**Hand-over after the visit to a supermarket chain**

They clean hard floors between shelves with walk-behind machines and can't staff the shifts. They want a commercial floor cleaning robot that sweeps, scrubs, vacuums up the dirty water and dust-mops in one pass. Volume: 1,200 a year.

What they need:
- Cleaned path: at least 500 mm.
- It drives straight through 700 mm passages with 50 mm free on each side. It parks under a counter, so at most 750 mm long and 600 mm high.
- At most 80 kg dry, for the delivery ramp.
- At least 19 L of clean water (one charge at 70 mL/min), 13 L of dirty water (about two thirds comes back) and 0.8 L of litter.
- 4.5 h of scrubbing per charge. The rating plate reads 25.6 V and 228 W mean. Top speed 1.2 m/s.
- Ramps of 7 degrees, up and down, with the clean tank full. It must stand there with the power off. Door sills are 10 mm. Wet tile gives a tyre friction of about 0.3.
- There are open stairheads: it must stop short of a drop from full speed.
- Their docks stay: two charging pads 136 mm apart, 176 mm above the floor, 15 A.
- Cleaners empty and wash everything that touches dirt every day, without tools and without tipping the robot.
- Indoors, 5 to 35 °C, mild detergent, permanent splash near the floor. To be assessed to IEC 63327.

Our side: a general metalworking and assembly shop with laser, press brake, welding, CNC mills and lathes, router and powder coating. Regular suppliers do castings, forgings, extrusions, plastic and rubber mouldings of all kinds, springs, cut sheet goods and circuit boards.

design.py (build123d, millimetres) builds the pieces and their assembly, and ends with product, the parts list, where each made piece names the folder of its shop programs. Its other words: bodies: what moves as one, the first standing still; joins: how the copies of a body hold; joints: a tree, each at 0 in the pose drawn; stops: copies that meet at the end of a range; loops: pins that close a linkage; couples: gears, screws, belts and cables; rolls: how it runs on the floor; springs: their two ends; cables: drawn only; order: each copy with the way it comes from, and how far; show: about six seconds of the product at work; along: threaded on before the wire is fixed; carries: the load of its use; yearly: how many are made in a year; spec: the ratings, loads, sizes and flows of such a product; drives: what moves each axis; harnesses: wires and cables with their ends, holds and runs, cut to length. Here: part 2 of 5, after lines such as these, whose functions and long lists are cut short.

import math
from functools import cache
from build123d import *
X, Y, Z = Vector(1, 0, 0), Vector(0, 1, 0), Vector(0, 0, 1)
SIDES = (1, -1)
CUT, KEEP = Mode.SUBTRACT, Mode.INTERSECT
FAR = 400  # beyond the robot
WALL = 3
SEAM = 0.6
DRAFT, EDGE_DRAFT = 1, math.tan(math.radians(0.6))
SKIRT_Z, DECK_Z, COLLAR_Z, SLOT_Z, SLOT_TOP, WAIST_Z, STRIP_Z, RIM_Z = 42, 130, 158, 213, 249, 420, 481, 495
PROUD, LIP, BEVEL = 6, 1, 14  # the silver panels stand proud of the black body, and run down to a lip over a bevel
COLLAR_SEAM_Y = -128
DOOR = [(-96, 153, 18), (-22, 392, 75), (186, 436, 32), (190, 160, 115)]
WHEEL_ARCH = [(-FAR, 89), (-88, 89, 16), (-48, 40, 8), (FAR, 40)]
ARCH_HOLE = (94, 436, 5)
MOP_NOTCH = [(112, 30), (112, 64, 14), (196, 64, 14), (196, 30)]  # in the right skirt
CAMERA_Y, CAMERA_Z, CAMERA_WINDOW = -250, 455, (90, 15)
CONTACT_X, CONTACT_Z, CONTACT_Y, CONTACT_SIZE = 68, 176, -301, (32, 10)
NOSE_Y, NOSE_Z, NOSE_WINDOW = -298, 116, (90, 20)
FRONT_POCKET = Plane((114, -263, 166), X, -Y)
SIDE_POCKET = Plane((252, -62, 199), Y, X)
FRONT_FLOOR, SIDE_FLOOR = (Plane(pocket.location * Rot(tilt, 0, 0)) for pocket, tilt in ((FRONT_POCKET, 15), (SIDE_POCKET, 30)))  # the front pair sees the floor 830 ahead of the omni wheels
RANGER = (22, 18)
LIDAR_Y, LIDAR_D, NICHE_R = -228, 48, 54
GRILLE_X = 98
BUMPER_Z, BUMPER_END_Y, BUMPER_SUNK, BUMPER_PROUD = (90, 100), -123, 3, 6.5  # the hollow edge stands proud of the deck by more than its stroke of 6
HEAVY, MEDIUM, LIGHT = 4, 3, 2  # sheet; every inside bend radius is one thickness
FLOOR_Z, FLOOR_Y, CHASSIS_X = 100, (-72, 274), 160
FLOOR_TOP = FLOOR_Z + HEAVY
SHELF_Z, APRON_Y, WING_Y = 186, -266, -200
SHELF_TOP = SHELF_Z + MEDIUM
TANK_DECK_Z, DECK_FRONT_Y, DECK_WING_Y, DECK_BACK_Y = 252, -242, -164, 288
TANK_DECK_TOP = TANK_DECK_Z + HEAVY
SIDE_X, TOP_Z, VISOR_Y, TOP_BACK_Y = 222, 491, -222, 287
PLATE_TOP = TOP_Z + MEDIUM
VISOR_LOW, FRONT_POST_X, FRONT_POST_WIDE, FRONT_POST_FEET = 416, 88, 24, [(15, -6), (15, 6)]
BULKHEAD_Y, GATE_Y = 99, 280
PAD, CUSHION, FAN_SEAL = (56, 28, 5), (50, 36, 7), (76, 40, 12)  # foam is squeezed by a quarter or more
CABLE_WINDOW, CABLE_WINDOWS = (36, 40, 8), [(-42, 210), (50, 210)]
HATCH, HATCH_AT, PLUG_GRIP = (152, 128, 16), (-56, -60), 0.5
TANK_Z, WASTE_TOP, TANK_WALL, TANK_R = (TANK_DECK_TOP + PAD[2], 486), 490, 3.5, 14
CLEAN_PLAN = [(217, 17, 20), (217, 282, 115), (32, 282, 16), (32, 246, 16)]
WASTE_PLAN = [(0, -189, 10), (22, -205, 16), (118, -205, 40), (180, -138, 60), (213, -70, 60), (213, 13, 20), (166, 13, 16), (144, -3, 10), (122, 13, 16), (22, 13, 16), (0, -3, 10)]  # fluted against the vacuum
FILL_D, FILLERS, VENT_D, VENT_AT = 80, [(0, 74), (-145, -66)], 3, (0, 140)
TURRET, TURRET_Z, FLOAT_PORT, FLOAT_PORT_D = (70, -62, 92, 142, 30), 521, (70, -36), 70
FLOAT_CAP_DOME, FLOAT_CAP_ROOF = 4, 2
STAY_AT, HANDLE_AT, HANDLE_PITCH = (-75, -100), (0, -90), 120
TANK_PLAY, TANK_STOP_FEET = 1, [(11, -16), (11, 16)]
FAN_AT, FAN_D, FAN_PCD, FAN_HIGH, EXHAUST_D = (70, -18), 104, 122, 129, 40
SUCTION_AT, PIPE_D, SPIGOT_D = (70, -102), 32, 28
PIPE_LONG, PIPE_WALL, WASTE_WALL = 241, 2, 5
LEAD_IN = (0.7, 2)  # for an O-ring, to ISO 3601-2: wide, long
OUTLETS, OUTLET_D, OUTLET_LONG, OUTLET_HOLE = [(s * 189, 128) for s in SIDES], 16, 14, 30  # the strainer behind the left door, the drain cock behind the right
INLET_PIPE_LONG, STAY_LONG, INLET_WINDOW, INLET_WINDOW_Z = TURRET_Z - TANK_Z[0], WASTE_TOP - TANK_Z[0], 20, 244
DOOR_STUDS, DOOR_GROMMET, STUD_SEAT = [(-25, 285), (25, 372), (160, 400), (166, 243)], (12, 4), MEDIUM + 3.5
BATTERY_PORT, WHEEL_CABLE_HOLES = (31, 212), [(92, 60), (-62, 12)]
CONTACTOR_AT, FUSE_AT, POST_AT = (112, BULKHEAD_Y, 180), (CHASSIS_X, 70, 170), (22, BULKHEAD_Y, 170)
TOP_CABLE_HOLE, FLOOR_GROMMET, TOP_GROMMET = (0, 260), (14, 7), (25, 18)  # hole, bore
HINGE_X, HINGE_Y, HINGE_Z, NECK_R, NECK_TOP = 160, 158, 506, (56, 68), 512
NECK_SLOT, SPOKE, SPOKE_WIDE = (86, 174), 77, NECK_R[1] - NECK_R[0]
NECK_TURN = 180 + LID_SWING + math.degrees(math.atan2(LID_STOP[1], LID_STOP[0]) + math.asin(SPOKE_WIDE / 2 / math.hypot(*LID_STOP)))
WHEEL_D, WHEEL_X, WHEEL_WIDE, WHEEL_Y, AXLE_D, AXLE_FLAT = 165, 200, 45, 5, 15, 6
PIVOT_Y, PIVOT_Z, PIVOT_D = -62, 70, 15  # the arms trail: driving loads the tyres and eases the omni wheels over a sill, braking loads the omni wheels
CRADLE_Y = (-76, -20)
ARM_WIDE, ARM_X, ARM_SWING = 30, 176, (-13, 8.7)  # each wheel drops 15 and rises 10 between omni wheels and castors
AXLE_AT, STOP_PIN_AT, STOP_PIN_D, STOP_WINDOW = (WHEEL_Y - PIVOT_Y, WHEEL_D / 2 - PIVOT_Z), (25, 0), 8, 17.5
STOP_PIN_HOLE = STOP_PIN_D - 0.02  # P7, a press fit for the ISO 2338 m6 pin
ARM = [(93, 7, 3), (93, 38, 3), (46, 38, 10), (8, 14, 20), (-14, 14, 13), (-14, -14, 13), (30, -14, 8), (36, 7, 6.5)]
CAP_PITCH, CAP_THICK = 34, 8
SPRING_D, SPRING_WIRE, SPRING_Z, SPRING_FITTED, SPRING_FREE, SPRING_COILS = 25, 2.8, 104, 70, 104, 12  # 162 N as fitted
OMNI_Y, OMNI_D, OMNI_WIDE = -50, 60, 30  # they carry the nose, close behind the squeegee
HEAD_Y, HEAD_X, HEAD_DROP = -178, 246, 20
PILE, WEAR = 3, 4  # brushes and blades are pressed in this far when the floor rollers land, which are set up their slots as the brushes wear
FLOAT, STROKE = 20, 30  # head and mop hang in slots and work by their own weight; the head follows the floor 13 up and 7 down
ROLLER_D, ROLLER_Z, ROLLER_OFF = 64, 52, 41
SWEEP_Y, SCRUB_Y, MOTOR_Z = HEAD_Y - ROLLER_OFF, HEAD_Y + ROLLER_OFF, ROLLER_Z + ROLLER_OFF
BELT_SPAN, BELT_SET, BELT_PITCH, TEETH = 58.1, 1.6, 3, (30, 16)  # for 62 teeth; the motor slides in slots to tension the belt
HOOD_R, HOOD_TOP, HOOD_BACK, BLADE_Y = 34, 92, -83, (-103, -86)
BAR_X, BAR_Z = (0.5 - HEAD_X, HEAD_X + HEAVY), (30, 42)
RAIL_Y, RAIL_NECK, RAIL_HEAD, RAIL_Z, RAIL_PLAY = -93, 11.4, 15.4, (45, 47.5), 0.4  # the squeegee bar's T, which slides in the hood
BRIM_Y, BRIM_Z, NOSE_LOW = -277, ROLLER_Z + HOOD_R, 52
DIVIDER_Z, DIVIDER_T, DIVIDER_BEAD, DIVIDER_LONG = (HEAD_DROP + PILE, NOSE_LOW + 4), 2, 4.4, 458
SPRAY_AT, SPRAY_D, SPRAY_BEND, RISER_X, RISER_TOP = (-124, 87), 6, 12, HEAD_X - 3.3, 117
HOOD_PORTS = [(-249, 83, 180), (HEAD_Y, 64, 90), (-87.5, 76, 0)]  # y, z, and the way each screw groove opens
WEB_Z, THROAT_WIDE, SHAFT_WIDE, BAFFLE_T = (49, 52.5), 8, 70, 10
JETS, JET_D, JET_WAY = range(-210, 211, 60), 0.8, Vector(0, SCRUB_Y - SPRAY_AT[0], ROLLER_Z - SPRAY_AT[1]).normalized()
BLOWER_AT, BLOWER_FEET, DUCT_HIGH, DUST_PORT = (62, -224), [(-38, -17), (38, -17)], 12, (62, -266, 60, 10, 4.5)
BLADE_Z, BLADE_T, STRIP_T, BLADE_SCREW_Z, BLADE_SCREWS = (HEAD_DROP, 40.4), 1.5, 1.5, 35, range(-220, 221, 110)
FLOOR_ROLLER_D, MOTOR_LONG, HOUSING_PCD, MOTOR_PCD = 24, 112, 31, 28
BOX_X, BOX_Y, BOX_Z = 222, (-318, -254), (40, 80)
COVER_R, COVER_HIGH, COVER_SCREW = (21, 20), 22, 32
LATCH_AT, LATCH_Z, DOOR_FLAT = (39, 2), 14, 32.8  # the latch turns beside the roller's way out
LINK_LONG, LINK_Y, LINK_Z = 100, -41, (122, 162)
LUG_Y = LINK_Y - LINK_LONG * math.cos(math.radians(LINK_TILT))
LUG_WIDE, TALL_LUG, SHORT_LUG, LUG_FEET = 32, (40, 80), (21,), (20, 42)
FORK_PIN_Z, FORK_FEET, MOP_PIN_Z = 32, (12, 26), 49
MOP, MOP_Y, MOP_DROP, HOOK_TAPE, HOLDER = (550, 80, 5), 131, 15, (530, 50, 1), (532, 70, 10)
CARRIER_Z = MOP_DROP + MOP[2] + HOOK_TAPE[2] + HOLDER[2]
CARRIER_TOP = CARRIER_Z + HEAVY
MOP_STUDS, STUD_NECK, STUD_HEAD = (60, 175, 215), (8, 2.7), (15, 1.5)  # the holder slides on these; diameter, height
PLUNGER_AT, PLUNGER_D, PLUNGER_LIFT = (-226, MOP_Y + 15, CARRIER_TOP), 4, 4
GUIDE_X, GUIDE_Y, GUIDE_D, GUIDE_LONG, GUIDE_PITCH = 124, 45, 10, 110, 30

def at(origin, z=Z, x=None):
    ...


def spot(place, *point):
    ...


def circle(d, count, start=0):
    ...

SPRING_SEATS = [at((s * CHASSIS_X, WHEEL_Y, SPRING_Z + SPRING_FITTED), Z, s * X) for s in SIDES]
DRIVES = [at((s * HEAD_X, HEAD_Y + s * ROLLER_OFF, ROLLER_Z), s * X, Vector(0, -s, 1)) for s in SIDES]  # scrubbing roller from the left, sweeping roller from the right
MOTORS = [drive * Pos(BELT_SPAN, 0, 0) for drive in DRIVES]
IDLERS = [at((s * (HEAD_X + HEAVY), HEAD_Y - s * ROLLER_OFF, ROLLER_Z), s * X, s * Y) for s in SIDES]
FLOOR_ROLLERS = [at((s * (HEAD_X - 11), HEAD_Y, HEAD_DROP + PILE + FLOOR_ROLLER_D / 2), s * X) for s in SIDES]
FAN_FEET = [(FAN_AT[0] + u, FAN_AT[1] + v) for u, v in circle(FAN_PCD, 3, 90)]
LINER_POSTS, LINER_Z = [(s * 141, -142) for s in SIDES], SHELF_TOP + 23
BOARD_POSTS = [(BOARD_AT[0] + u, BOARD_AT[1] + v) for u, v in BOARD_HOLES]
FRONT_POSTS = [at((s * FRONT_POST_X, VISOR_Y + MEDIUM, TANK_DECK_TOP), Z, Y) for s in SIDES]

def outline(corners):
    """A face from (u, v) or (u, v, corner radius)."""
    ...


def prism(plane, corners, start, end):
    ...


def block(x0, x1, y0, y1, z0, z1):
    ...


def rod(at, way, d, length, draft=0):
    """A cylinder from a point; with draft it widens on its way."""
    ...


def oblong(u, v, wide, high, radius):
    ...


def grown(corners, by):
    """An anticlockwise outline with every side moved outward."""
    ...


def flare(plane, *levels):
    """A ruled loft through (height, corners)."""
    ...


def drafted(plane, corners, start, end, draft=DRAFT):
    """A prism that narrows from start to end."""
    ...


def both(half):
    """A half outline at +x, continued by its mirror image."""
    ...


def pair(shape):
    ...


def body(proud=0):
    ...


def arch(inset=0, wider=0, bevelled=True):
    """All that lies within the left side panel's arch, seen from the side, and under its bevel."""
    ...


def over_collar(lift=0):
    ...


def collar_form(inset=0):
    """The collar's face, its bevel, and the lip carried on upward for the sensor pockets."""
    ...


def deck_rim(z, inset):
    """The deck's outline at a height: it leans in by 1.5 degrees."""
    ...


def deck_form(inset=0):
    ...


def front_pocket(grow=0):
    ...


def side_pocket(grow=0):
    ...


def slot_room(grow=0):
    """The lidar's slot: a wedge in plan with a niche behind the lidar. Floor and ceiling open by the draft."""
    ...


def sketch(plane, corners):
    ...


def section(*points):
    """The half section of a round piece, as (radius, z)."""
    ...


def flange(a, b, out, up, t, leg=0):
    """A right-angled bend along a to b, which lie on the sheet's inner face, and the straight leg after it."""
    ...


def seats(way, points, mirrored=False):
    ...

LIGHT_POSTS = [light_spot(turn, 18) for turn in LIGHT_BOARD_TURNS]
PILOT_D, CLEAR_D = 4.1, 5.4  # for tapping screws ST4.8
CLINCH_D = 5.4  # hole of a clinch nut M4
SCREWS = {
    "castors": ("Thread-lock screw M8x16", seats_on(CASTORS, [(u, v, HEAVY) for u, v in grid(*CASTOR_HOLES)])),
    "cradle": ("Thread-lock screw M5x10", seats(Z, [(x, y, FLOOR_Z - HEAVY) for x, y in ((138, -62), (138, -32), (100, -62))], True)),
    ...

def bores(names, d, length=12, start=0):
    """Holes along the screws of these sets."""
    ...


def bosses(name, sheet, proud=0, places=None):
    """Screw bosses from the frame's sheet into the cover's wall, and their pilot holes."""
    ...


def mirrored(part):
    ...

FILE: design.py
def make_slot_liner():
    holes = [(GRILLE_X + 6 * (k - (count - 1) / 2), 231 + 4 * row) for row, count in zip(range(-3, 4), (6, 7, 8, 9, 8, 7, 6)) for k in range(count)]
    with BuildPart() as liner:
        add(slot_room(2.5))
        for x, y in LINER_POSTS:
            add(flare(Plane.XZ, *((-y - back, [c[:2] for c in oblong(x, LINER_Z + 1.25, wide, thick, 0)]) for back, wide, thick in ((-28, 24, 3), (8, 16, 2.25)))))
        add(slot_room(), mode=CUT)
        add(body(-WALL - 0.4), mode=KEEP)
        add([rod((s * x, -215, z), Y, 2.8, 60) for x, z in holes for s in SIDES], mode=CUT)
        add([rod((0, LIDAR_Y, SLOT_Z - 8), Z, LIDAR_D + 2, 14), *bores("liner", 4)], mode=CUT)
    return liner.part


def make_band():
    posts, pilots = bosses("band", MEDIUM)
    windows = [prism(Plane.XZ, grown(oblong(s * CONTACT_X, CONTACT_Z, *CONTACT_SIZE, 1), 1.5), 260, 310) for s in SIDES]
    with BuildPart() as band:
        add(body() & (over_collar(SEAM) & prism(Plane.YZ, [(-300, 0), (0, 0), (0, SLOT_Z - 0.3 + 300 * EDGE_DRAFT), (-300, SLOT_Z - 0.3)], -FAR, FAR)))
        add(body(-WALL).cut(*posts), mode=CUT)
        add([*pair(arch(0, SEAM, False)), *pair(front_pocket(2.5)), *pilots, *windows], mode=CUT)
    return band.part


def ranger_hole(pocket, floor):
    """Through the tilted seat, along the mould's pull."""
    tilt = math.radians(pocket.z_dir.get_angle(floor.z_dir))
    return prism(pocket, oblong(0, math.sin(tilt), RANGER[0] - 2.7, (RANGER[1] - 2.7) * math.cos(tilt) + 2 * math.sin(tilt), 0.8), -9, 6)


def make_collar():
    cups, (posts, pilots) = pair(front_pocket(2)), bosses("collar", MEDIUM, PROUD)
    foot, back = DECK_Z + SEAM, COLLAR_SEAM_Y - SEAM / 2
    with BuildPart() as collar:
        add(collar_form() & prism(Plane.YZ, [(-FAR, foot), (back - 100, foot), (back, foot + 100 * EDGE_DRAFT), (back, SLOT_Z), (-FAR, SLOT_Z)], -FAR, FAR))
        add(over_collar().cut(*cups), mode=CUT)
        add(collar_form(WALL).cut(*cups, *posts), mode=CUT)
        add([*pair(front_pocket()), *pair(ranger_hole(FRONT_POCKET, FRONT_FLOOR)), *pilots], mode=CUT)
    return collar.part


def nose_opening():
    return drafted(Plane.XZ, oblong(0, NOSE_Z, *NOSE_WINDOW, 9), -NOSE_Y - 2, 360, -0.6)


def bumper_seat(inset=0):
    """The face of the rib on which the bumper edge is stuck; it leans out by the draft."""
    return Solid.make_loft([deck_rim(80, BUMPER_SUNK + 0.8 + inset), deck_rim(140, BUMPER_SUNK - 1.6 + inset)], ruled=True)


def bumper_rebate(inset=0):
    return prism(Plane.YZ, [(-FAR, 85), (BUMPER_END_Y + 0.5, 85), (BUMPER_END_Y + 0.2, BUMPER_Z[1] + 0.2), (-FAR, BUMPER_Z[1] + 0.2)], -FAR, FAR).cut(bumper_seat(inset))


def under_deck(lift=0):
    return prism(Plane.YZ, [(y, z + lift, *r) for y, z, *r in WHEEL_ARCH] + [(FAR, 0), (-FAR, 0)], -FAR, FAR)


# The deck butts on the steel apron, which takes a blow on the nose
DECK_OPENING = [(50, -293, 3), (50, APRON_Y - 0.2, 3), (100, APRON_Y - 0.2, 10), (134, -216, 8), (160, -216, 8), (193, -160, 8), (225, -160, 8), (252, -136, 4), (252, -120)]


def make_front_deck():
    feet = [p + Z * 3 for p, _ in SCREWS["drop sensors"][1]]
    inside = Solid.make_loft([deck_rim(79, BUMPER_SUNK + 2.3), deck_rim(141, BUMPER_SUNK + 1.5)], ruled=True)
    rib = (prism(Plane.YZ, [(-FAR, 85), (BUMPER_END_Y + 3, 85), (BUMPER_END_Y + 4, 132), (-FAR, 132)], -FAR, FAR) & bumper_seat(-2)).cut(inside)
    seam = block(-FAR, FAR, BUMPER_END_Y - SEAM, BUMPER_END_Y, 95, FAR).cut(deck_form(SEAM))
    with BuildPart() as deck:
        add(deck_form())
        add(deck_form(WALL).cut(rib, *(rod(p, Z, 8.6, 25, 0.6).cut(rod(p, Z, PILOT_D, 25, -0.6)) for p in feet)), mode=CUT)
        add([under_deck(), bumper_rebate()], mode=CUT)
        add([seam, body(PROUD + 0.4) & block(-FAR, FAR, COLLAR_SEAM_Y - SEAM, FAR, 0, FAR)], mode=CUT)
        add([nose_opening(), prism(Plane.XY, both(DECK_OPENING), DECK_Z - 5, DECK_Z + 1), *bores("front deck", 5)], mode=CUT)
        add(prism(Plane.XZ, both([(3.5, 88), (3, 97.5, 2)]), 315, 325), mode=CUT)  # for the bumper's lead
    return deck.part


def make_bumper_edge():
    low, high = BUMPER_Z
    with BuildPart() as edge:
        add(Solid.make_loft([deck_rim(z, back - BUMPER_PROUD) for z, back in ((low, 1.5), (low + 1.5, 0.2), (high - 1.5, 0), (high, 1.5))], ruled=True))
        add(bumper_seat(-0.05), mode=CUT)
        add(block(-FAR, FAR, -FAR, BUMPER_END_Y, 0, FAR), mode=KEEP)
    return edge.part


SIDE_OUTLINE = [(COLLAR_SEAM_Y + SEAM / 2, 118), (-72, 118, 16), (-22, SKIRT_Z), (FAR, SKIRT_Z), (FAR, RIM_Z), (COLLAR_SEAM_Y + SEAM / 2, RIM_Z)]


@cache
def make_left_side_panel():
    posts, pilots = bosses("side panels", MEDIUM, PROUD)
    with BuildPart() as panel:
        add(body(PROUD) & prism(Plane.YZ, SIDE_OUTLINE, 160, FAR))
        add(arch(), mode=KEEP)
        add((body(PROUD - WALL) & arch(WALL, 3)).cut(*posts), mode=CUT)
        add([prism(Plane.YZ, grown(DOOR[::-1], SEAM), 0, FAR), rod((0, *ARCH_HOLE[:2]), X, ARCH_HOLE[2], FAR), *pilots], mode=CUT)
    return panel.part


def make_right_side_panel():
    with BuildPart() as panel:
        mirror(make_left_side_panel(), about=Plane.YZ)
        extrude(sketch(Plane.YZ, MOP_NOTCH), -FAR, mode=CUT)
    return panel.part


@cache
def make_left_side_door():
    """It pulls off its four studs; main fuse, strainer, valve and hoses lie behind it, and the drain cock behind the right one."""
    posts, pilots = bosses("side doors", STUD_SEAT, PROUD, seats(X, [(SIDE_X, *p) for p in DOOR_STUDS]))
    with BuildPart() as door:
        add(body(PROUD) & prism(Plane.YZ, DOOR, 160, FAR))
        add(body(PROUD - WALL).cut(side_pocket(2), *posts), mode=CUT)
        add([side_pocket(), ranger_hole(SIDE_POCKET, SIDE_FLOOR), *pilots], mode=CUT)
    return door.part


def make_right_side_door():
    return mirrored(make_left_side_door())


def make_camera_window():
    with BuildPart() as window:
        with BuildSketch():
            SlotOverall(*CAMERA_WINDOW)
        extrude(amount=2)
    return window.part


def nose_hood(inset=0):
    """The nose window: a hood on the camera's face whose pane follows the deck's slope."""
    side = [(APRON_Y - 25 + inset, 100), (APRON_Y - 25 + inset, 134 - 1.5 * inset), (-296, 130 - 1.5 * inset), (-321, 100 - 1.5 * inset)]
    return drafted(Plane.XZ, grown(oblong(0, NOSE_Z, *NOSE_WINDOW, 9), -0.3 - inset), -APRON_Y + 20, 330) & prism(Plane.YZ, [(y + (0.7 * inset if y < -295 else 0), z) for y, z in side], -60, 60)


def make_nose_window():
    with BuildPart() as window:
        add(nose_hood())
        add(nose_hood(1.5), mode=CUT)
    return window.part


# ---------------------------------------------------------------- tanks
def tank_form(plan, top, inset):
    """Rounded all over, and drafted both ways from the mould's parting at half height."""
    low, high = TANK_Z[0] + inset, top - inset
    ends, middle = grown(both(plan), -inset - 1.2), grown(both(plan), -inset)
    form = flare(Plane.XY, (low, ends), (sum(TANK_Z) / 2, middle), (high, ends))
    return form.fillet(TANK_R - inset, [e for e in form.edges() if min(abs(e.center().Z - z) for z in (low, high)) < 0.01])


def clean_form(inset=0):
    """With a pocket for each gooseneck."""
    pocket = drafted(Plane.XY, grown(oblong(HINGE_X + 1, 127, 24, 108, 10), inset), TANK_Z[1] + 1, HINGE_Z - SPOKE - SPOKE_WIDE / 2 - 3 - inset, 2)
    form = tank_form(CLEAN_PLAN, TANK_Z[1], inset).cut(*pair(pocket.fillet(6 + inset, pocket.edges().group_by(Axis.Z)[0])))
    return form.fillet(6 - inset, [edge for rim in form.faces().sort_by(Axis.Z)[-1].inner_wires() for edge in rim.edges()])


def make_clean_tank():
    with BuildPart() as tank:
        add(clean_form())
        add([clean_form(TANK_WALL), rod((*FILLERS[0], TANK_Z[1] - 8), Z, FILL_D, 10), *(rod((*p, TANK_Z[0] - 1), Z, OUTLET_D, 8) for p in OUTLETS), rod((*VENT_AT, TANK_Z[1] - 8), Z, VENT_D, 10)], mode=CUT)
    return tank.part


def waste_form(inset=0):
    """With a turret, in which the mouths of both pipes stand above the water."""
    turret = drafted(Plane.XY, grown(oblong(*TURRET), -inset), WASTE_TOP - 2 * TANK_R, TURRET_Z - inset)
    tank = tank_form(WASTE_PLAN, WASTE_TOP, inset)
    turret = turret.fillet(8 - inset, turret.edges().group_by(Axis.Z)[-1])
    form = tank.fuse(turret).solid()
    return form.fillet(3 + inset, new_edges(tank, turret, combined=form))


HANDLE_FEET, BOSS_D = [(HANDLE_AT[0], HANDLE_AT[1] + s * HANDLE_PITCH / 2) for s in SIDES], 20
# Openings of the waste tank: the face's height, the places, the diameter.
WASTE_ROOF = [(WASTE_TOP, FILLERS[1:], FILL_D), (WASTE_TOP, [STAY_AT], PIPE_D), (WASTE_TOP, HANDLE_FEET, BOSS_D), (TURRET_Z, [SUCTION_AT], PIPE_D), (TURRET_Z, [FLOAT_PORT], FLOAT_PORT_D)]
WASTE_FLOOR = [(TANK_Z[0], [FAN_AT, SUCTION_AT, STAY_AT], PIPE_D)]


def make_waste_tank():
    """It is lifted out by its handle and poured at the corner far from the pipes. Inlet pipe and stay tie floor and roof against the vacuum."""
    with BuildPart() as tank:
        add(waste_form())
        add([waste_form(WASTE_WALL), *(rod((*p, z - 8), Z, d, 16) for z, places, d in WASTE_ROOF + WASTE_FLOOR for p in places)], mode=CUT)
    return tank.part


def make_tank_cap():
    r = FILL_D / 2
    with BuildPart() as cap:
        revolve(section((0, -10), (r - 1.5, -10), (r + PLUG_GRIP, -7), (r + PLUG_GRIP, 0), (r + 6, 0), (r + 6, 3), (r - 3, 3), (r - 3.5, -7), (0, -7)), Axis.Z)
        add(drafted(Plane.XY, oblong(0, 0, 50, 4, 1.5), -7, 14))  # finger tab
    return cap.part


def make_float_cap():
    """Domed and hollow below, over the elbow of the float shut-off."""
    r, top = FLOAT_PORT_D / 2, FLOAT_CAP_DOME + FLOAT_CAP_ROOF
    with BuildPart() as cap:
        revolve(section((0, FLOAT_CAP_DOME), (r - 3, FLOAT_CAP_DOME, 0.5), (r - 2.5, -9), (r - 1, -9), (r + PLUG_GRIP, -6), (r + PLUG_GRIP, 0), (r + 5, 0), (r + 5, 3), (r + 1, 3, 1), (r - 2, top, 2), (0, top)), Axis.Z)
        extrude(sketch(Plane.XY, oblong(r + 8, 0, 20, 22, 6)), 3)  # finger tab
    return cap.part


PORT_SEAL = [(11.3, 0), (20, 0), (20, 2.5), (13.8, 2.5), (13.6, 15), (PIPE_D / 2 - PIPE_WALL + PLUG_GRIP, 17), (PIPE_D / 2 - PIPE_WALL + PLUG_GRIP, 18), (12, 24), (11, 24)]


def make_port_seal():
    """Its bead seals in the pipe's bore, 12 above the tank's floor, whatever the floor's height."""
    with BuildPart() as seal:
        revolve(section(*PORT_SEAL), Axis.Z)
    return seal.part


def make_hatch_plug():
    """Shuts the service hatch under the waste tank, over the controller, its screws and plugs, and the computer."""
    edge = lambda by: grown(oblong(0, 0, *HATCH), by)
    with BuildPart() as plug:
        add(flare(Plane.XY, (-10, edge(-1.5)), (-7, edge(PLUG_GRIP)), (0, edge(PLUG_GRIP))))
        extrude(sketch(Plane.XY, edge(6)), 3)
        add(flare(Plane.XY, (-7, edge(-3.5)), (3, edge(-3))), mode=CUT)
        add(drafted(Plane.XY, oblong(0, 0, 50, 4, 1.5), -7, 3))  # finger tab
    return plug.part


AIR_PIPE = [(PIPE_D / 2 - PIPE_WALL, 0), (PIPE_D / 2, 0), (PIPE_D / 2, PIPE_LONG), (PIPE_D / 2 - PIPE_WALL + LEAD_IN[0], PIPE_LONG), (PIPE_D / 2 - PIPE_WALL, PIPE_LONG - LEAD_IN[1])]


def make_air_pipe():
    """It holds the float's seat so high that the level switch trips before the air stream draws the ball up."""
    with BuildPart() as pipe:
        revolve(section(*AIR_PIPE), Axis.Z)
    return pipe.part


def make_inlet_pipe():
    """Its window throws the dirty water forward, away from the air pipe."""
    with BuildPart() as pipe:
        add(ring(PIPE_D, PIPE_D - 2 * PIPE_WALL, INLET_PIPE_LONG))
        add(rod((0, 0, INLET_WINDOW_Z), -Y, INLET_WINDOW, PIPE_D), mode=CUT)
    return pipe.part


def make_stay_pipe():
    return ring(PIPE_D, PIPE_D - 2 * PIPE_WALL, STAY_LONG)


def make_pipe_cap():
    with BuildPart() as cap:
        with BuildSketch():
            Circle(PIPE_D / 2 - 1)
        extrude(amount=PIPE_WALL)
    return cap.part


SPIGOT = [(12, -3), (SPIGOT_D / 2 - 0.4, -3), (SPIGOT_D / 2 - 0.05, -2.4), (SPIGOT_D / 2 - 0.05, 0), (PIPE_D / 2, 0), (PIPE_D / 2, 19), (PIPE_D / 2 - 1, 20), (12, 20)]


def make_hose_spigot():
    with BuildPart() as spigot:
        revolve(section(*SPIGOT), Axis.Z)
    return spigot.part


# ---------------------------------------------------------------- frame
def drilled(points, d, z):
    return [rod((*p, z - 1), Z, d, 6) for p in points]


def make_chassis():
    t, inner, (front, back) = HEAVY, CHASSIS_X - HEAVY, FLOOR_Y
    low, high = FLOOR_TOP + t, TANK_DECK_Z - 2 * t
    wall = [(front, low), (back, low), (back, high - 8, 4), (260, high - 8), (260, high), (front, high), (front, 180, 3), (-122, 180, 4), (-122, 152, 4), (front, 138, 6)]
    with BuildPart() as chassis:
        extrude(sketch(Plane.XY.offset(FLOOR_Z), both([(inner - t, front), (inner - t, back)])), t)
        add(pair(flange((inner - t, front, FLOOR_TOP), (inner - t, back, FLOOR_TOP), X, Z, t)) + pair(prism(Plane.YZ, wall, inner, CHASSIS_X)))
        add(pair(flange((CHASSIS_X, front, high), (CHASSIS_X, 260, high), Z, X, t, 22)))
        add([prism(Plane.YZ, oblong(*p, *CABLE_WINDOW), -170, 170) for p in CABLE_WINDOWS], mode=CUT)
        add([prism(Plane.XY, oblong(-1, GUIDE_Y - 10, 26, 48, 3), FLOOR_Z, FLOOR_TOP), *drilled([FAN_AT], EXHAUST_D, FLOOR_Z)], mode=CUT)  # mop actuator, exhaust
        add(drilled(WHEEL_CABLE_HOLES, FLOOR_GROMMET[0], FLOOR_Z) + drilled([(s * GUIDE_X, GUIDE_Y) for s in SIDES], 20.6, FLOOR_Z) + drilled(OUTLETS, OUTLET_HOLE, TANK_DECK_Z - t), mode=CUT)
        add([*bores("castors", 8.6), *bores("spring seats, gate, shelf, tank deck", 4), *bores("link roots, cradle", 5, 20), *bores("bulkhead", 4.8)], mode=CUT)
        add([*bores("guides, floor lug, pump, valve, fuse", 4), *drilled(FAN_FEET, 4, FLOOR_Z), *drilled(BOARD_POSTS, 3, FLOOR_Z)], mode=CUT)
    return chassis.part


def make_arm_cradle():
    """Its cheeks carry the cross shaft, the arms' stops and the omni wheels."""
    t, edge, (front, back), under, tip = HEAVY, CHASSIS_X - 2 * HEAVY, CRADLE_Y, FLOOR_Z - HEAVY, OMNI_D / 2 - 11
    pivot = Vector(-CHASSIS_X, PIVOT_Y, PIVOT_Z)
    window = pivot + Vector(0, *STOP_PIN_AT).rotate(Axis.X, sum(ARM_SWING) / 2)
    cheek = [(front, under - t), (front, 50, 10), (OMNI_Y - 11, tip, 8), (OMNI_Y + 11, tip, 8), (back, 50, 10), (back, under - t)]
    with BuildPart() as cradle:
        extrude(sketch(Plane.XY.offset(under), both([(edge, front), (edge, back)])), t)
        add(pair(flange((edge, front, under), (edge, back, under), X, -Z, t)) + pair(prism(Plane.YZ, cheek, CHASSIS_X - t, CHASSIS_X)))
        add([rod(pivot, X, PIVOT_D, 2 * CHASSIS_X), rod(window, X, STOP_WINDOW, 2 * CHASSIS_X), *bores("cradle", 5.5), *bores("omni wheels", 8.2)], mode=CUT)
        add(drilled([FAN_AT], EXHAUST_D + 4, under) + drilled(FAN_FEET[1:] + BOARD_POSTS[:2], 7, under), mode=CUT)  # room for the exhaust, and for studs in the floor
    return cradle.part


def make_bulkhead():
    t, edge, (low, high) = HEAVY, CHASSIS_X - 3 * HEAVY, (136, 242)
    with BuildPart() as bulkhead:
        extrude(sketch(Plane.XZ.offset(-BULKHEAD_Y - t), both([(edge, low), (edge, high)])), t)
        add(pair(flange((edge, BULKHEAD_Y, low), (edge, BULKHEAD_Y, high), X, -Y, t, 22)))
        extrude(sketch(Plane.XZ.offset(-BULKHEAD_Y - t), oblong(*BATTERY_PORT, 42, 44, 5)), t, mode=CUT)
        add([*bores("bulkhead, driver, contactor", 4), rod(POST_AT, Y, 4, t)], mode=CUT)
    return bulkhead.part


def make_battery_gate():
    """With rear shell and gate off, the battery slides straight out under the tank deck."""
    t, edge, (low, high) = MEDIUM, CHASSIS_X - MEDIUM, (120, 236)
    with BuildPart() as gate:
        extrude(sketch(Plane.XZ.offset(-GATE_Y - t), both([(edge, low), (edge, high)])), t)
        add(pair(flange((edge, GATE_Y, low), (edge, GATE_Y, high), X, -Y, t, 27)))
        add([*bores("gate", 4.8), *bores("rear low", CLINCH_D)], mode=CUT)
    return gate.part


def make_shelf():
    t, edge = MEDIUM, CHASSIS_X - MEDIUM
    nose, wing = APRON_Y + 2 * t, WING_Y + 2 * t
    plan = [(86, nose), (86, nose + 12, 3), (155, -238, 6), (158, wing + 6, 2), (174, wing + 6, 2), (174, wing), (200, wing), (200, wing + 8, 2), (214, wing + 12, 4), (214, -160, 4), (edge - 5, -160, 3),
            (edge - 5, -120, 2), (edge, -120), (edge, -75)]
    with BuildPart() as shelf:
        extrude(sketch(Plane.XY.offset(SHELF_Z), both(plan)), t)
        add(flange((-86, nose, SHELF_Z), (86, nose, SHELF_Z), -Y, -Z, t, 78))
        add(pair(flange((174, wing, SHELF_Z), (200, wing, SHELF_Z), -Y, -Z, t, 51)) + pair(flange((edge, -120, SHELF_Z), (edge, -75, SHELF_Z), X, -Z, t, 27)))
        add([prism(Plane.XY, oblong(-1, LUG_Y + 10, 26, 50, 3), SHELF_Z, SHELF_TOP), prism(Plane.XY, oblong(SUCTION_AT[0], SUCTION_AT[1] + 15, 48, 78, 23), SHELF_Z, SHELF_TOP)], mode=CUT)
        add([rod((s * CONTACT_X, APRON_Y, CONTACT_Z - 5), Y, 9, t) for s in SIDES], mode=CUT)  # the contacts' leads
        add([*bores("shelf, deck posts", 4.6), *bores("band, collar", CLEAR_D), *bores("computer, lidar, nose camera, contacts", 3.4), *bores("shelf lug", CLINCH_D), *drilled(LINER_POSTS, 3, SHELF_Z)], mode=CUT)
    return shelf.part


def make_tank_deck():
    t = HEAVY
    nose, wing = DECK_FRONT_Y + 2 * t, DECK_WING_Y + 2 * t
    plan = [(90, nose), (90, nose + 8, 3), (135, nose + 14, 20), (172, -185, 10), (174, wing + 6, 2), (185, wing + 6, 2), (185, wing), (207, wing), (207, -95, 6), (SIDE_X - 2, -85, 4), (SIDE_X - 2, 225, 30),
            (170, 272, 40), (95, DECK_BACK_Y, 40)]
    with BuildPart() as deck:
        extrude(sketch(Plane.XY.offset(TANK_DECK_Z), both(plan)), t)
        add([flange((-90, nose, TANK_DECK_TOP), (90, nose, TANK_DECK_TOP), -Y, Z, t, 24), *pair(flange((185, wing, TANK_DECK_TOP), (207, wing, TANK_DECK_TOP), -Y, Z, t, 24))])
        add(drilled([FAN_AT, SUCTION_AT], SPIGOT_D, TANK_DECK_Z) + drilled(OUTLETS, OUTLET_HOLE, TANK_DECK_Z), mode=CUT)
        extrude(sketch(Plane.XY.offset(TANK_DECK_Z), oblong(*HATCH_AT, *HATCH)), t, mode=CUT)
        add([*bores("tank deck", 5), *bores("side frames, post feet, tank stops", 4), *bores("shell foot", CLEAR_D)], mode=CUT)
    return deck.part


@cache
def make_left_side_frame():
    t, low, high = MEDIUM, TANK_DECK_TOP + 2 * MEDIUM, TOP_Z - 2 * MEDIUM
    side = [(-80, low), (95, low), (95, low + 5, 2), (152, low + 5, 8), (152, 170, 20), (136, 105, 8), (180, 105, 8), (213, 270, 20), (213, 320, 20), (195, 440, 20), (195, high), (22, high), (22, 440, 10), (-80, 300, 10)]
    with BuildPart() as frame:
        extrude(sketch(Plane.YZ.offset(SIDE_X), side), t)
        add([flange((SIDE_X, -80, low), (SIDE_X, 95, low), -Z, -X, t, 17), flange((SIDE_X, 22, high), (SIDE_X, 195, high), Z, -X, t, 15)])
        add([*(rod((SIDE_X, *p), X, DOOR_GROMMET[0], t) for p in DOOR_STUDS), *bores("side panels", CLEAR_D), *bores("side frames", 4.8), *bores("top plate", CLINCH_D)], mode=CUT)
    return frame.part


def make_right_side_frame():
    return mirrored(make_left_side_frame())


def make_top_plate():
    t, brow, tail = MEDIUM, VISOR_Y - MEDIUM, TOP_BACK_Y - 2 * MEDIUM
    plan = [(52, -268, 200), (135, -236, 150), (201, -163, 250), (233, -58, 300), (233, 130, 300), (218, 215, 80), (165, 264, 80), (20, tail - 5, 2), (20, tail)]
    opening = [(100, brow), (100, brow - 4, 1.5), (112, brow - 4, 4), (183, -140, 60), (216, -71, 60), (216, 17, 8)]
    with BuildPart() as plate:
        extrude(sketch(Plane.XY.offset(TOP_Z), both(plan)), t)
        extrude(sketch(Plane.XY.offset(TOP_Z), both(opening)), t, mode=CUT)  # the waste tank lifts out here
        add([flange((-100, brow, TOP_Z), (100, brow, TOP_Z), Y, -Z, t, TOP_Z - t - VISOR_LOW), flange((-20, tail, TOP_Z), (20, tail, TOP_Z), Y, -Z, t, 24)])
        add([*drilled(FILLERS[:1], FILL_D + 18, TOP_Z), *pair(prism(Plane.XY, oblong(HINGE_X + HEAVY / 2, sum(NECK_SLOT) / 2, 10, NECK_SLOT[1] - NECK_SLOT[0], 2), TOP_Z, PLATE_TOP)), *drilled([TOP_CABLE_HOLE], TOP_GROMMET[0], TOP_Z)], mode=CUT)
        add([*bores("top plate", 4.8), *bores("shell brow", CLEAR_D), *bores("top camera", 3.4), *bores("post heads, hinges, top panel, rear top", CLINCH_D), *drilled(LIGHT_POSTS, 3, TOP_Z)], mode=CUT)
    return plate.part


def neck_spot(radius, turn):
    return HINGE_Y + radius * math.cos(math.radians(turn)), HINGE_Z + radius * math.sin(math.radians(turn))


@cache
def make_left_gooseneck():
    t, (inner, outer), top = HEAVY, NECK_R, NECK_TOP - 2 * HEAVY
    heel = HINGE_Y - math.sqrt(inner ** 2 - (HINGE_Z - top + 9) ** 2)
    with BuildPart() as neck:
        with BuildSketch(Plane.YZ.offset(HINGE_X)):
            with Locations((HINGE_Y, HINGE_Z)):
                Circle(outer)
                Circle(inner, mode=CUT)
            add(outline([(HINGE_Y, HINGE_Z), (HINGE_Y - 50, top - 9), (HINGE_Y - 100, top - 9), neck_spot(100, 220), neck_spot(100, NECK_TURN)]), mode=KEEP)
            with Locations(neck_spot(SPOKE / 2, NECK_TURN)):
                SlotCenterToCenter(SPOKE, SPOKE_WIDE, rotation=NECK_TURN)
            with Locations((HINGE_Y, HINGE_Z)):
                Circle(10.5)
            add(outline([(-16, top), (-16, top - 9), (heel, top - 9), (heel - t, top - 3), (heel - t, top)]))
        extrude(amount=t)
        add(flange((HINGE_X, -16, top), (HINGE_X, heel - t, top), Z, -X, t, 21))
        add([*bores("goosenecks", 3.4), *bores("lid", CLEAR_D)], mode=CUT)
    return neck.part


def make_right_gooseneck():
    return mirrored(make_left_gooseneck())


def angle(wide, foot, high, t=HEAVY):
    """A bracket of sheet: its foot lies along x on z = 0, its back stands on x = 0."""
    half = wide / 2
    return [prism(Plane.XY, [(2 * t, -half), (foot, -half, 4), (foot, half, 4), (2 * t, half)], 0, t), flange((2 * t, -half, t), (2 * t, half, t), -X, Z, t),
            prism(Plane.YZ, [(-half, 2 * t), (half, 2 * t), (half, high, 6), (-half, high, 6)], 0, t)]


def lug(pins):
    with BuildPart() as bracket:
        add(angle(LUG_WIDE, LUG_FEET[1] + 8, pins[-1] + 9))
        add([*(rod((0, 0, z), X, 5, HEAVY) for z in pins), *drilled([(u, 0) for u in LUG_FEET], 4.5, 0)], mode=CUT)
    return bracket.part


def make_tall_lug():
    return lug((MOP_PIN_Z, *TALL_LUG))


def make_short_lug():
    return lug(SHORT_LUG)


def make_fork_lug():
    with BuildPart() as bracket:
        add(angle(28, FORK_FEET[1] + 7, FORK_PIN_Z + 8, LIGHT))
        with BuildSketch(Plane.YZ):
            with Locations((0, FORK_PIN_Z - FLOAT / 2)):
                SlotOverall(FLOAT + 6, 6.3, rotation=90)
        extrude(amount=LIGHT, mode=CUT)
        add(drilled([(u, 0) for u in FORK_FEET], 4.5, 0), mode=CUT)
    return bracket.part


def make_spring_seat():
    with BuildPart() as seat:
        add(angle(48, 32, 39))
        add([*(SPRING_SEATS[0].inverse() * hole for hole in bores("spring seats", 4.5)[:3]), *drilled([(ARM_X - CHASSIS_X, 0)], 4, 0)], mode=CUT)
    return seat.part


def make_front_post():
    """It stands on the tank deck and carries the top plate's visor, under the lid's front feet."""
    with BuildPart() as post:
        add(angle(FRONT_POST_WIDE, 22, VISOR_LOW + 20 - TANK_DECK_TOP, MEDIUM))
        add([FRONT_POSTS[0].inverse() * bores("post heads", 4.8)[0], *drilled(FRONT_POST_FEET, 4.5, 0)], mode=CUT)
    return post.part


def make_tank_stop():
    with BuildPart() as stop:
        add(angle(50, 19, 36, LIGHT))
        add(drilled(TANK_STOP_FEET, 4.5, 0), mode=CUT)
    return stop.part


def arm_profile():
    with BuildSketch() as profile:
        add(outline(ARM))
        with Locations((AXLE_AT[0], AXLE_AT[1] - 10)):
            SlotCenterToCenter(20, AXLE_D, rotation=90, mode=CUT)
        Circle(PIVOT_D / 2 + 1, mode=CUT)
        with Locations(STOP_PIN_AT):
            Circle(STOP_PIN_HOLE / 2, mode=CUT)
    return profile.face()


def make_wheel_arm():
    u, v = AXLE_AT
    with BuildPart() as arm:
        extrude(arm_profile(), ARM_WIDE / 2, both=True)
        add(rod((u, SPRING_Z - PIVOT_Z, 0), Y, SPRING_D + 1, 6), mode=CUT)
        add([rod((u + s * CAP_PITCH / 2, ARM[0][1], 0), Y, d, deep) for s in SIDES for d, deep in ((6, 14), (5, 18))], mode=CUT)
    return arm.part


def make_axle_cap():
    with BuildPart() as cap:
        with BuildSketch():
            RectangleRounded(ARM_WIDE, CAP_PITCH + 18, 4)
            with GridLocations(0, CAP_PITCH, 1, 2):
                Circle(3.3, mode=CUT)
        extrude(amount=CAP_THICK)
    return cap.part


SHAFT_LONG = 2 * ARM_X + ARM_WIDE + 2.6


def make_cross_shaft():
    with BuildPart() as shaft:
        Cylinder(PIVOT_D / 2 - 0.02, SHAFT_LONG)  # bright bar, h9
        chamfer(shaft.edges().filter_by(GeomType.CIRCLE), 0.8)
        add([rod(Z * s * SHAFT_LONG / 2, -s * Z, d, deep) for s in SIDES for d, deep in ((6, 16), (5, 20))], mode=CUT)
    return shaft.part


def make_link():
    with BuildPart() as link:
        with BuildSketch():
            with Locations((LINK_LONG / 2, 0)):
                SlotCenterToCenter(LINK_LONG, 20)
            with Locations((0, 0), (LINK_LONG, 0)):
                Circle(4, mode=CUT)
        extrude(amount=HEAVY / 2, both=True)
    return link.part


# ---------------------------------------------------------------- mop
def make_mop_carrier():
    with BuildPart() as carrier:
        extrude(sketch(Plane.XY.offset(CARRIER_Z), both([(142, GUIDE_Y - 16, 10), (142, MOP_Y - 14, 10), (236, MOP_Y - 14, 8), (236, MOP_Y + 24, 8)])), HEAVY)
        add(pair(prism(Plane.XY, oblong(66, 90, 96, 46, 10), CARRIER_Z, CARRIER_TOP)), mode=CUT)
        add([*bores("guide rods", 5.5), *bores("mop fork, mop studs", 4), rod(PLUNGER_AT, -Z, 6, HEAVY)], mode=CUT)
    return carrier.part


def holder_section():
    """A flat bar with a T-slot for the studs."""
    (_, wide, thick), neck, head, lip = HOLDER, STUD_NECK[0] / 2 + 0.3, STUD_HEAD[0] / 2 + 0.7, STUD_NECK[1]
    top = [(wide / 2, -thick, 2), (wide / 2, -0.3, 2), (neck, -0.3, 0.5), (neck, -lip, 0.4), (head, -lip, 0.4), (head, -7.2, 0.4)]
    return outline([(MOP_Y + u, CARRIER_Z + v, r) for u, v, r in both(top)])


def make_mop_holder():
    """With the mop raised and the plunger lifted, it pulls out of the standing robot to the right, and the pad peels off its hook tape."""
    with BuildPart() as holder:
        extrude(Plane.YZ * holder_section(), HOLDER[0] / 2, both=True)
        add(rod(PLUNGER_AT, -Z, PLUNGER_D + 0.5, HEAVY + HOLDER[2]), mode=CUT)
    return holder.part

MOP_STUD = [(2.1, 0), (STUD_NECK[0] / 2, 0), (STUD_NECK[0] / 2, -STUD_NECK[1]), (STUD_HEAD[0] / 2 - 0.8, -STUD_NECK[1]), (STUD_HEAD[0] / 2, -STUD_NECK[1] - 0.8),
            (STUD_HEAD[0] / 2, -STUD_NECK[1] - STUD_HEAD[1]), (2.1, -STUD_NECK[1] - STUD_HEAD[1])]


def make_mop_stud():
    with BuildPart() as stud:
        revolve(section(*MOP_STUD), Axis.Z)
    return stud.part


def make_mop_pad():
    with BuildPart() as pad:
        extrude(sketch(Plane.XY, oblong(0, 0, *MOP[:2], 5)), MOP[2])
    return pad.part


def make_guide_rod():
    with BuildPart() as guide:
        add(rod((0, 0, 0), Z, GUIDE_D - 0.04, GUIDE_LONG))  # bright bar, h9
        chamfer(guide.edges().filter_by(GeomType.CIRCLE), 0.5)
        add([rod((0, 0, 0), Z, 5, 9), rod((0, 0, 0), Z, 4.2, 12)], mode=CUT)
    return guide.part


GUIDE_BUSH = [(GUIDE_D / 2 + 0.1, -58), (9, -58), (10, -57), (10, 0), (19.5, 0), (19.5, HEAVY), (9, HEAVY), (9, 25), (8, 26), (GUIDE_D / 2 + 0.1, 26)]  # long, so that the trailing mop can't cock it


def make_guide_bush():
    with BuildPart() as bush:
        revolve(section(*GUIDE_BUSH), Axis.Z)
        with GridLocations(GUIDE_PITCH, 0, 2, 1):
            Hole(2.25)
    return bush.part


def ring(outside, bore, high):
    with BuildPart() as part:
        with BuildSketch():
            Circle(outside / 2)
            Circle(bore / 2, mode=CUT)
        extrude(amount=high)
    return part.part


def make_rubber_pad():
    return ring(*PAD)


def make_foam_ring():
    return ring(*FAN_SEAL)


def make_foam_seal():
    return ring(*CUSHION)


def make_wheel_spring():
    return ring(SPRING_D, SPRING_D - 2 * SPRING_WIRE, SPRING_FITTED)


# ---------------------------------------------------------------- cleaning head
def rail(low, high, play=0):
    """The squeegee bar's T from the foot of its neck to the top of its head, or with play the slot for it."""
    neck, head = RAIL_NECK / 2 + play, RAIL_HEAD / 2 + play
    return [(RAIL_Y + u, *rest) for u, *rest in both([(neck, low), (neck, RAIL_Z[0], 0.4), (head, RAIL_Z[0], 0.4), (head, high, 0.4)])]


def hood_section():
    """A brim over the dust box, two arches for the rollers, and a slot for the squeegee bar under the one hollow. Screws, spray bar and divider lie in open grooves."""
    front, back, low, centres = SCRUB_Y + HOOD_R, HOOD_BACK, BAR_Z[1] + RAIL_PLAY, [(SWEEP_Y, ROLLER_Z), (SCRUB_Y, ROLLER_Z)]
    grooves = [*((*port, 3.3, 1.8) for port in HOOD_PORTS), (*SPRAY_AT, math.degrees(math.atan2(JET_WAY.Z, JET_WAY.Y)), SPRAY_D + 0.3, 4.6), (HEAD_Y, DIVIDER_Z[1], -90, DIVIDER_BEAD - 0.1, DIVIDER_T + 0.3)]
    with BuildSketch() as hood:
        with Locations(centres):
            Circle(HOOD_R + 3)
        add(outline([(-260, 76), (SWEEP_Y, 76), (SWEEP_Y, NOSE_LOW), (back, NOSE_LOW), (back, HOOD_TOP), (-260, HOOD_TOP)]), mode=KEEP)
        add(outline([(BRIM_Y, BRIM_Z), (-253.5, BRIM_Z), (-253.5, 76, 1), (-203, 76), (-203, BRIM_Z + 3, 1), (BRIM_Y, BRIM_Z + 3)]))
        add(outline([(HEAD_Y - 9, NOSE_LOW), (HEAD_Y + 9, NOSE_LOW), (HEAD_Y + 9, 68), (HEAD_Y - 9, 68)]))
        add(outline([(-157, 80), (-118, 80), (-118, HOOD_TOP - 4), (back - 3, HOOD_TOP - 4), (back - 3, WEB_Z[1]), (back, WEB_Z[1]), (back, HOOD_TOP, 2), (-157, HOOD_TOP, 1)]))
        add(outline([(front, low, 0.5), (back, low, 0.5), (back, WEB_Z[1]), (front, WEB_Z[1])]))
        with Locations(HOOD_PORTS[2][:2]):
            Circle(4.4)
        with Locations(centres):
            Circle(HOOD_R, mode=CUT)
        add(outline(rail(low, WEB_Z[0], RAIL_PLAY)), mode=CUT)
        for y, z, turn, d, mouth in grooves:
            with Locations(Pos(y, z) * Rot(0, 0, turn)):
                Circle(d / 2, mode=CUT)
                Rectangle(5, mouth, align=(Align.MIN, Align.CENTER), mode=CUT)
    return hood.face()


def throat(z):
    """One throat through squeegee bar, seal and hood, as large as the hose and straight under it."""
    with BuildSketch(Plane.XY.offset(z)) as slot:
        with Locations((SUCTION_AT[0], RAIL_Y)):
            SlotOverall(SHAFT_WIDE, THROAT_WIDE)
    return slot.sketch


RISER_SLOT = RISER_X - SPRAY_BEND  # the spray bar slides in from the left end, and its riser stands in a slot that reaches this far


def make_hood():
    with BuildPart() as hood:
        extrude(Plane.YZ * hood_section(), HEAD_X, both=True)
        add([*bores("end plates", 4, 14), *bores("head lugs, head fork", 4)], mode=CUT)
        add([*bores("blower", 4, DUCT_HIGH + 11), *bores("blower", 3.3, DUCT_HIGH + 18)], mode=CUT)
        add([rod((*SUCTION_AT, HOOD_TOP), -Z, SPIGOT_D, 4.5), prism(Plane.XY, oblong(*DUST_PORT), BRIM_Z, BRIM_Z + 3)], mode=CUT)
        extrude(throat(WEB_Z[0]), WEB_Z[1] - WEB_Z[0], mode=CUT)
        with BuildSketch(Plane.XY.offset(SPRAY_AT[1])):
            with Locations((HEAD_X, SPRAY_AT[0])):
                SlotCenterToCenter(2 * (HEAD_X - RISER_SLOT), SPRAY_D + 0.4)
        extrude(amount=HOOD_TOP - SPRAY_AT[1], mode=CUT)
    return hood.part


BAR_SECTION = [(BLADE_Y[0], BAR_Z[1], 0.5), (BLADE_Y[0], BAR_Z[0], 0.5), (BLADE_Y[1], BAR_Z[0], 0.5), (BLADE_Y[1], BAR_Z[1], 0.5), *rail(BAR_Z[1], RAIL_Z[1])]
BAR_WAY = (BLADE_Y[0] - 6, WEB_Z[0] + 1.5)  # the corner of the left end plate's notch


def make_squeegee_bar():
    """It carries both blades. With the thumb screw out, it pulls out of the standing robot to the left, and the blades are set or changed on the bench."""
    with BuildPart() as bar:
        extrude(sketch(Plane.YZ.offset(BAR_X[0]), BAR_SECTION), BAR_X[1] - BAR_X[0])
        extrude(throat(BAR_Z[0]), RAIL_Z[1] - BAR_Z[0], mode=CUT)
        add([*bores("front blade, rear blade", 3, 8.8), *bores("front blade, rear blade", 2.5, 10.5), *bores("squeegee tab", 4, 11), *bores("squeegee tab", 3.3, 14)], mode=CUT)
    return bar.part


def make_squeegee_tab():
    """The bar's handle; it covers the notch in the end plate."""
    front, back = BAR_WAY[0] - 1, HOOD_BACK + 3
    with BuildPart() as tab:
        extrude(sketch(Plane.YZ.offset(BAR_X[1]), [(front, BAR_Z[0] - 1, 3), (back, BAR_Z[0] - 1, 3), (back, 67, 6), (RAIL_Y - 8, 67, 6), (front, 52, 6)]), LIGHT)
        add(bores("squeegee tab, squeegee lock", 4.5), mode=CUT)
    return tab.part


def make_throat_seal():
    """Felt on the squeegee bar, round the throat."""
    with BuildPart() as seal:
        extrude(sketch(Plane.XY, oblong(SUCTION_AT[0], RAIL_Y, SHAFT_WIDE + 20, RAIL_HEAD - 0.4, 4)), 2)
        extrude(throat(0), 2, mode=CUT)
    return seal.part


def divider_section():
    low, bead = DIVIDER_Z
    with BuildSketch() as profile:
        with Locations((HEAD_Y, bead)):
            Circle(DIVIDER_BEAD / 2)
            Rectangle(DIVIDER_T, bead - low, align=(Align.CENTER, Align.MAX))
    return profile.face()


def make_divider():
    """A rubber wall from the hood to the floor: litter rises in front of it, and the water stays behind it."""
    with BuildPart() as divider:
        extrude(Plane.YZ * divider_section(), DIVIDER_LONG / 2, both=True)
    return divider.part


SPRAY_END = 1.8 - HEAD_X


def make_spray_bar():
    y, z = SPRAY_AT
    with BuildPart() as bar:
        with BuildLine():
            FilletPolyline((SPRAY_END, y, z), (RISER_X, y, z), (RISER_X, y, RISER_TOP), radius=SPRAY_BEND)
        with BuildSketch(Plane((SPRAY_END, y, z), z_dir=X)):
            Circle(SPRAY_D / 2)
            Circle(SPRAY_D / 2 - 1, mode=CUT)
        sweep()
        add([rod((x, y, z), JET_WAY, JET_D, SPRAY_D) for x in JETS], mode=CUT)
    return bar.part


def duct_form(inset=0):
    return drafted(Plane.XY, grown(oblong(0, -16, 92, 72, 6), -inset), -DUCT_HIGH - inset, -inset)


def make_dust_duct():
    """Leads from the port in the hood's brim to the blower that stands on it."""
    with BuildPart() as duct:
        add(duct_form())
        add([duct_form(2).cut(*(rod((*p, -DUCT_HIGH), Z, 8.5, DUCT_HIGH, 0.6) for p in BLOWER_FEET)), rod((0, 0, -2), Z, 26, 2)], mode=CUT)
        add([rod((*p, -DUCT_HIGH), Z, 4.7, DUCT_HIGH, -0.6) for p in BLOWER_FEET], mode=CUT)
    return duct.part


def make_dust_seal():
    """Felt under the brim, on which the dust box slides home."""
    with BuildPart() as seal:
        with BuildSketch():
            add(outline(oblong(0, DUST_PORT[1], 2 * BOX_X, 22, 2)))
            add(outline(oblong(*DUST_PORT)), mode=CUT)
        extrude(amount=BRIM_Z - BOX_Z[1] - 1)
    return seal.part


def make_baffle():
    """Two of these, pushed into the hood's hollow and sealed through the hose port, leave a narrow shaft from the throat to the hose."""
    front, back = SCRUB_Y + HOOD_R + 3, HOOD_BACK - 3
    hollow = [(front, WEB_Z[1]), (back, WEB_Z[1]), (back, 71), (back - 5.6, 73), (back - 5.6, 79), (back, 81), (back, HOOD_TOP - 4), (-118, HOOD_TOP - 4), (-118, 83.5), (-106.5, 73), (front - 1.3, 62)]
    with BuildPart() as baffle:
        extrude(sketch(Plane.XY, [(*p, 2) for p in grown(hollow, 0.8)]), BAFFLE_T)
    return baffle.part


def roller_way(grow, low, high):
    """The opening in an end plate through which a roller slides out; its flat keeps the idler block from turning."""
    return rod((0, 0, low), Z, 2 * (HOOD_R + grow), high - low) & block(-FAR, DOOR_FLAT + min(grow, 0), -FAR, FAR, low, high)


def end_plate(k):
    side, front, back = SIDES[k], (-282, -278)[k], HOOD_BACK + 3
    heel = [(back, 29, 3)] if k else [(BAR_WAY[0], 29, 2), (*BAR_WAY, 2), (back, BAR_WAY[1], 2)]  # the squeegee bar leaves on the left
    edge = [(front, 36, 3), (-256, 32, 10), (HEAD_Y - 30, 32, 4), (HEAD_Y - 22, 29, 4), (HEAD_Y + 22, 29, 4), (HEAD_Y + 30, 32, 4), (-126, 32, 4), (-118, 29, 4), *heel, (back, 97, 8),
            (HEAD_Y + 28, 97, 6), (HEAD_Y + 16, MOTOR_Z + 21, 12), (HEAD_Y - 16, MOTOR_Z + 21, 12), (HEAD_Y - 28, 97, 6), (-250, 97, 10), (-268, 86, 10), (front, 85, 3)]
    slots = [(MOTORS[k], BELT_SET, 16.2), *((MOTORS[k] * Pos(*p), BELT_SET, 3.4) for p in circle(MOTOR_PCD, 4, 45)), (at(spot(FLOOR_ROLLERS[k], 0, 0, 11) + Z * WEAR / 2, side * X, Z), WEAR, 5.2)]
    with BuildPart() as plate:
        extrude(sketch(Plane.YZ.offset(side * HEAD_X), edge), side * HEAVY)
        add([DRIVES[k] * rod((0, 0, 0), Z, 16.5, HEAVY), IDLERS[k] * roller_way(0, -HEAVY, 0), *bores("belt covers, tray, squeegee lock", 4), *bores("latches", 4, 22), *bores("left end block", CLEAR_D)], mode=CUT)
        axis = Vector(side * (HEAD_X + HEAVY / 2), IDLERS[k].position.Y, ROLLER_Z)
        fillet([e for e in plate.edges().filter_by(Axis.X) if abs((e.center() - axis).length - HOOD_R) < 0.01 and e.center().Z < BLADE_SCREW_Z], 1.5)  # the horns beside the roller's way
        for place, travel, wide in slots:
            with BuildSketch(place):
                SlotCenterToCenter(travel, wide)
            extrude(amount=HEAVY, mode=CUT)
        for name, d, sink in (("end plates", 4.5, 9), ("housings", 3.4, 6.72)):
            with Locations([at(p, -way) for p, way in SCREWS[name][1] if p.X * side > 0]):
                CounterSinkHole(d / 2, sink / 2, HEAVY + 1, 90)
    return plate.part


def make_left_end_plate():
    return end_plate(0)


def make_right_end_plate():
    return end_plate(1)


HOUSING = [(8.3, -14), (12, -14), (12.5, -13.5), (12.5, -5), (19.5, -5), (19.5, 0), (9.8, 0), (9.5, -0.3), (9.5, -12.1), (8.3, -12.1)]  # for two 698 bearings


def make_bearing_housing():
    with BuildPart() as housing:
        revolve(section(*HOUSING), Axis.Z)
        with PolarLocations(HOUSING_PCD / 2, 3, 60):
            Hole(1.5)
    return housing.part


DOG_D, DOG_FLATS, DOG_Z, SHAFT_FLAT, SHAFT_FLAT_Z = 14, 10, (-26, -16), 3.5, 15
DRIVE_SHAFT = [(0, DOG_Z[0]), (DOG_D / 2 - 1, DOG_Z[0]), (DOG_D / 2, DOG_Z[0] + 1), (DOG_D / 2, DOG_Z[1]), (5, DOG_Z[1]), (5, -12.1), (4, -12.1), (4, -0.1), (3, -0.1), (3, 0.7), (4, 0.7), (4, 22.5), (3.5, 23), (0, 23)]


def make_drive_shaft():
    with BuildPart() as shaft:
        revolve(section(*DRIVE_SHAFT), Axis.Z)
        add([block(DOG_FLATS / 2, 10, -10, 10, DOG_Z[0], DOG_Z[1]), block(SHAFT_FLAT, 10, -10, 10, SHAFT_FLAT_Z, 23)], mode=CUT)  # flats for the roller and the pulley's set screw
    return shaft.part


IDLER_PIN = [(0, -28), (3.2, -28), (3.99, -27), (3.99, -14.5), (5.5, -14.5), (5.5, 0), (4.03, 0), (4.03, 14), (3.4, 15), (0, 15)]  # slides into the roller's 698 bearing


def make_idler_pin():
    with BuildPart() as pin:
        revolve(section(*IDLER_PIN), Axis.Z)
    return pin.part


FLOOR_ROLLER = [(3.05, 0.2), (FLOOR_ROLLER_D / 2 - 1, 0.2), (FLOOR_ROLLER_D / 2, 1.2), (FLOOR_ROLLER_D / 2, 8.8), (FLOOR_ROLLER_D / 2 - 1, 9.8), (3.05, 9.8)]


def make_floor_roller():
    with BuildPart() as roller:
        revolve(section(*FLOOR_ROLLER), Axis.Z)
    return roller.part


def wrap(r1, r2):
    """The outline round two circles that stand a belt's span apart."""
    lean = math.asin((r1 - r2) / BELT_SPAN)
    a, b = Vector(r1 * math.sin(lean), r1 * math.cos(lean)), Vector(BELT_SPAN + r2 * math.sin(lean), r2 * math.cos(lean))
    c, d = Vector(b.X, -b.Y), Vector(a.X, -a.Y)
    return Wire([Edge.make_line(d, c), Edge.make_three_point_arc(c, (BELT_SPAN + r2, 0), b), Edge.make_line(b, a), Edge.make_three_point_arc(a, (-r1, 0), d)])


def cover_form(inset=0):
    return Solid.make_loft([Pos(0, 0, z) * wrap(*(r - inset - z * math.tan(math.radians(DRAFT)) for r in COVER_R)) for z in (-inset, COVER_HIGH - inset)], ruled=True)


def cover_well(wall=0):
    return rod((COVER_SCREW, 0, 2 - wall), Z, 8.4 + 1.6 * wall, COVER_HIGH, DRAFT)


def make_belt_cover():
    with BuildPart() as cover:
        add(cover_form())
        fillet(cover.edges().group_by(Axis.Z)[-1], 2)
        add([cover_form(2).cut(cover_well(2)), cover_well(), rod((COVER_SCREW, 0, 0), Z, 4.5, 3)], mode=CUT)
        add(rod((0, 0, COVER_HIGH - 0.8), Z, 7, 1), mode=CUT)
    return cover.part


IDLER_SEAT = (8, 20.5)
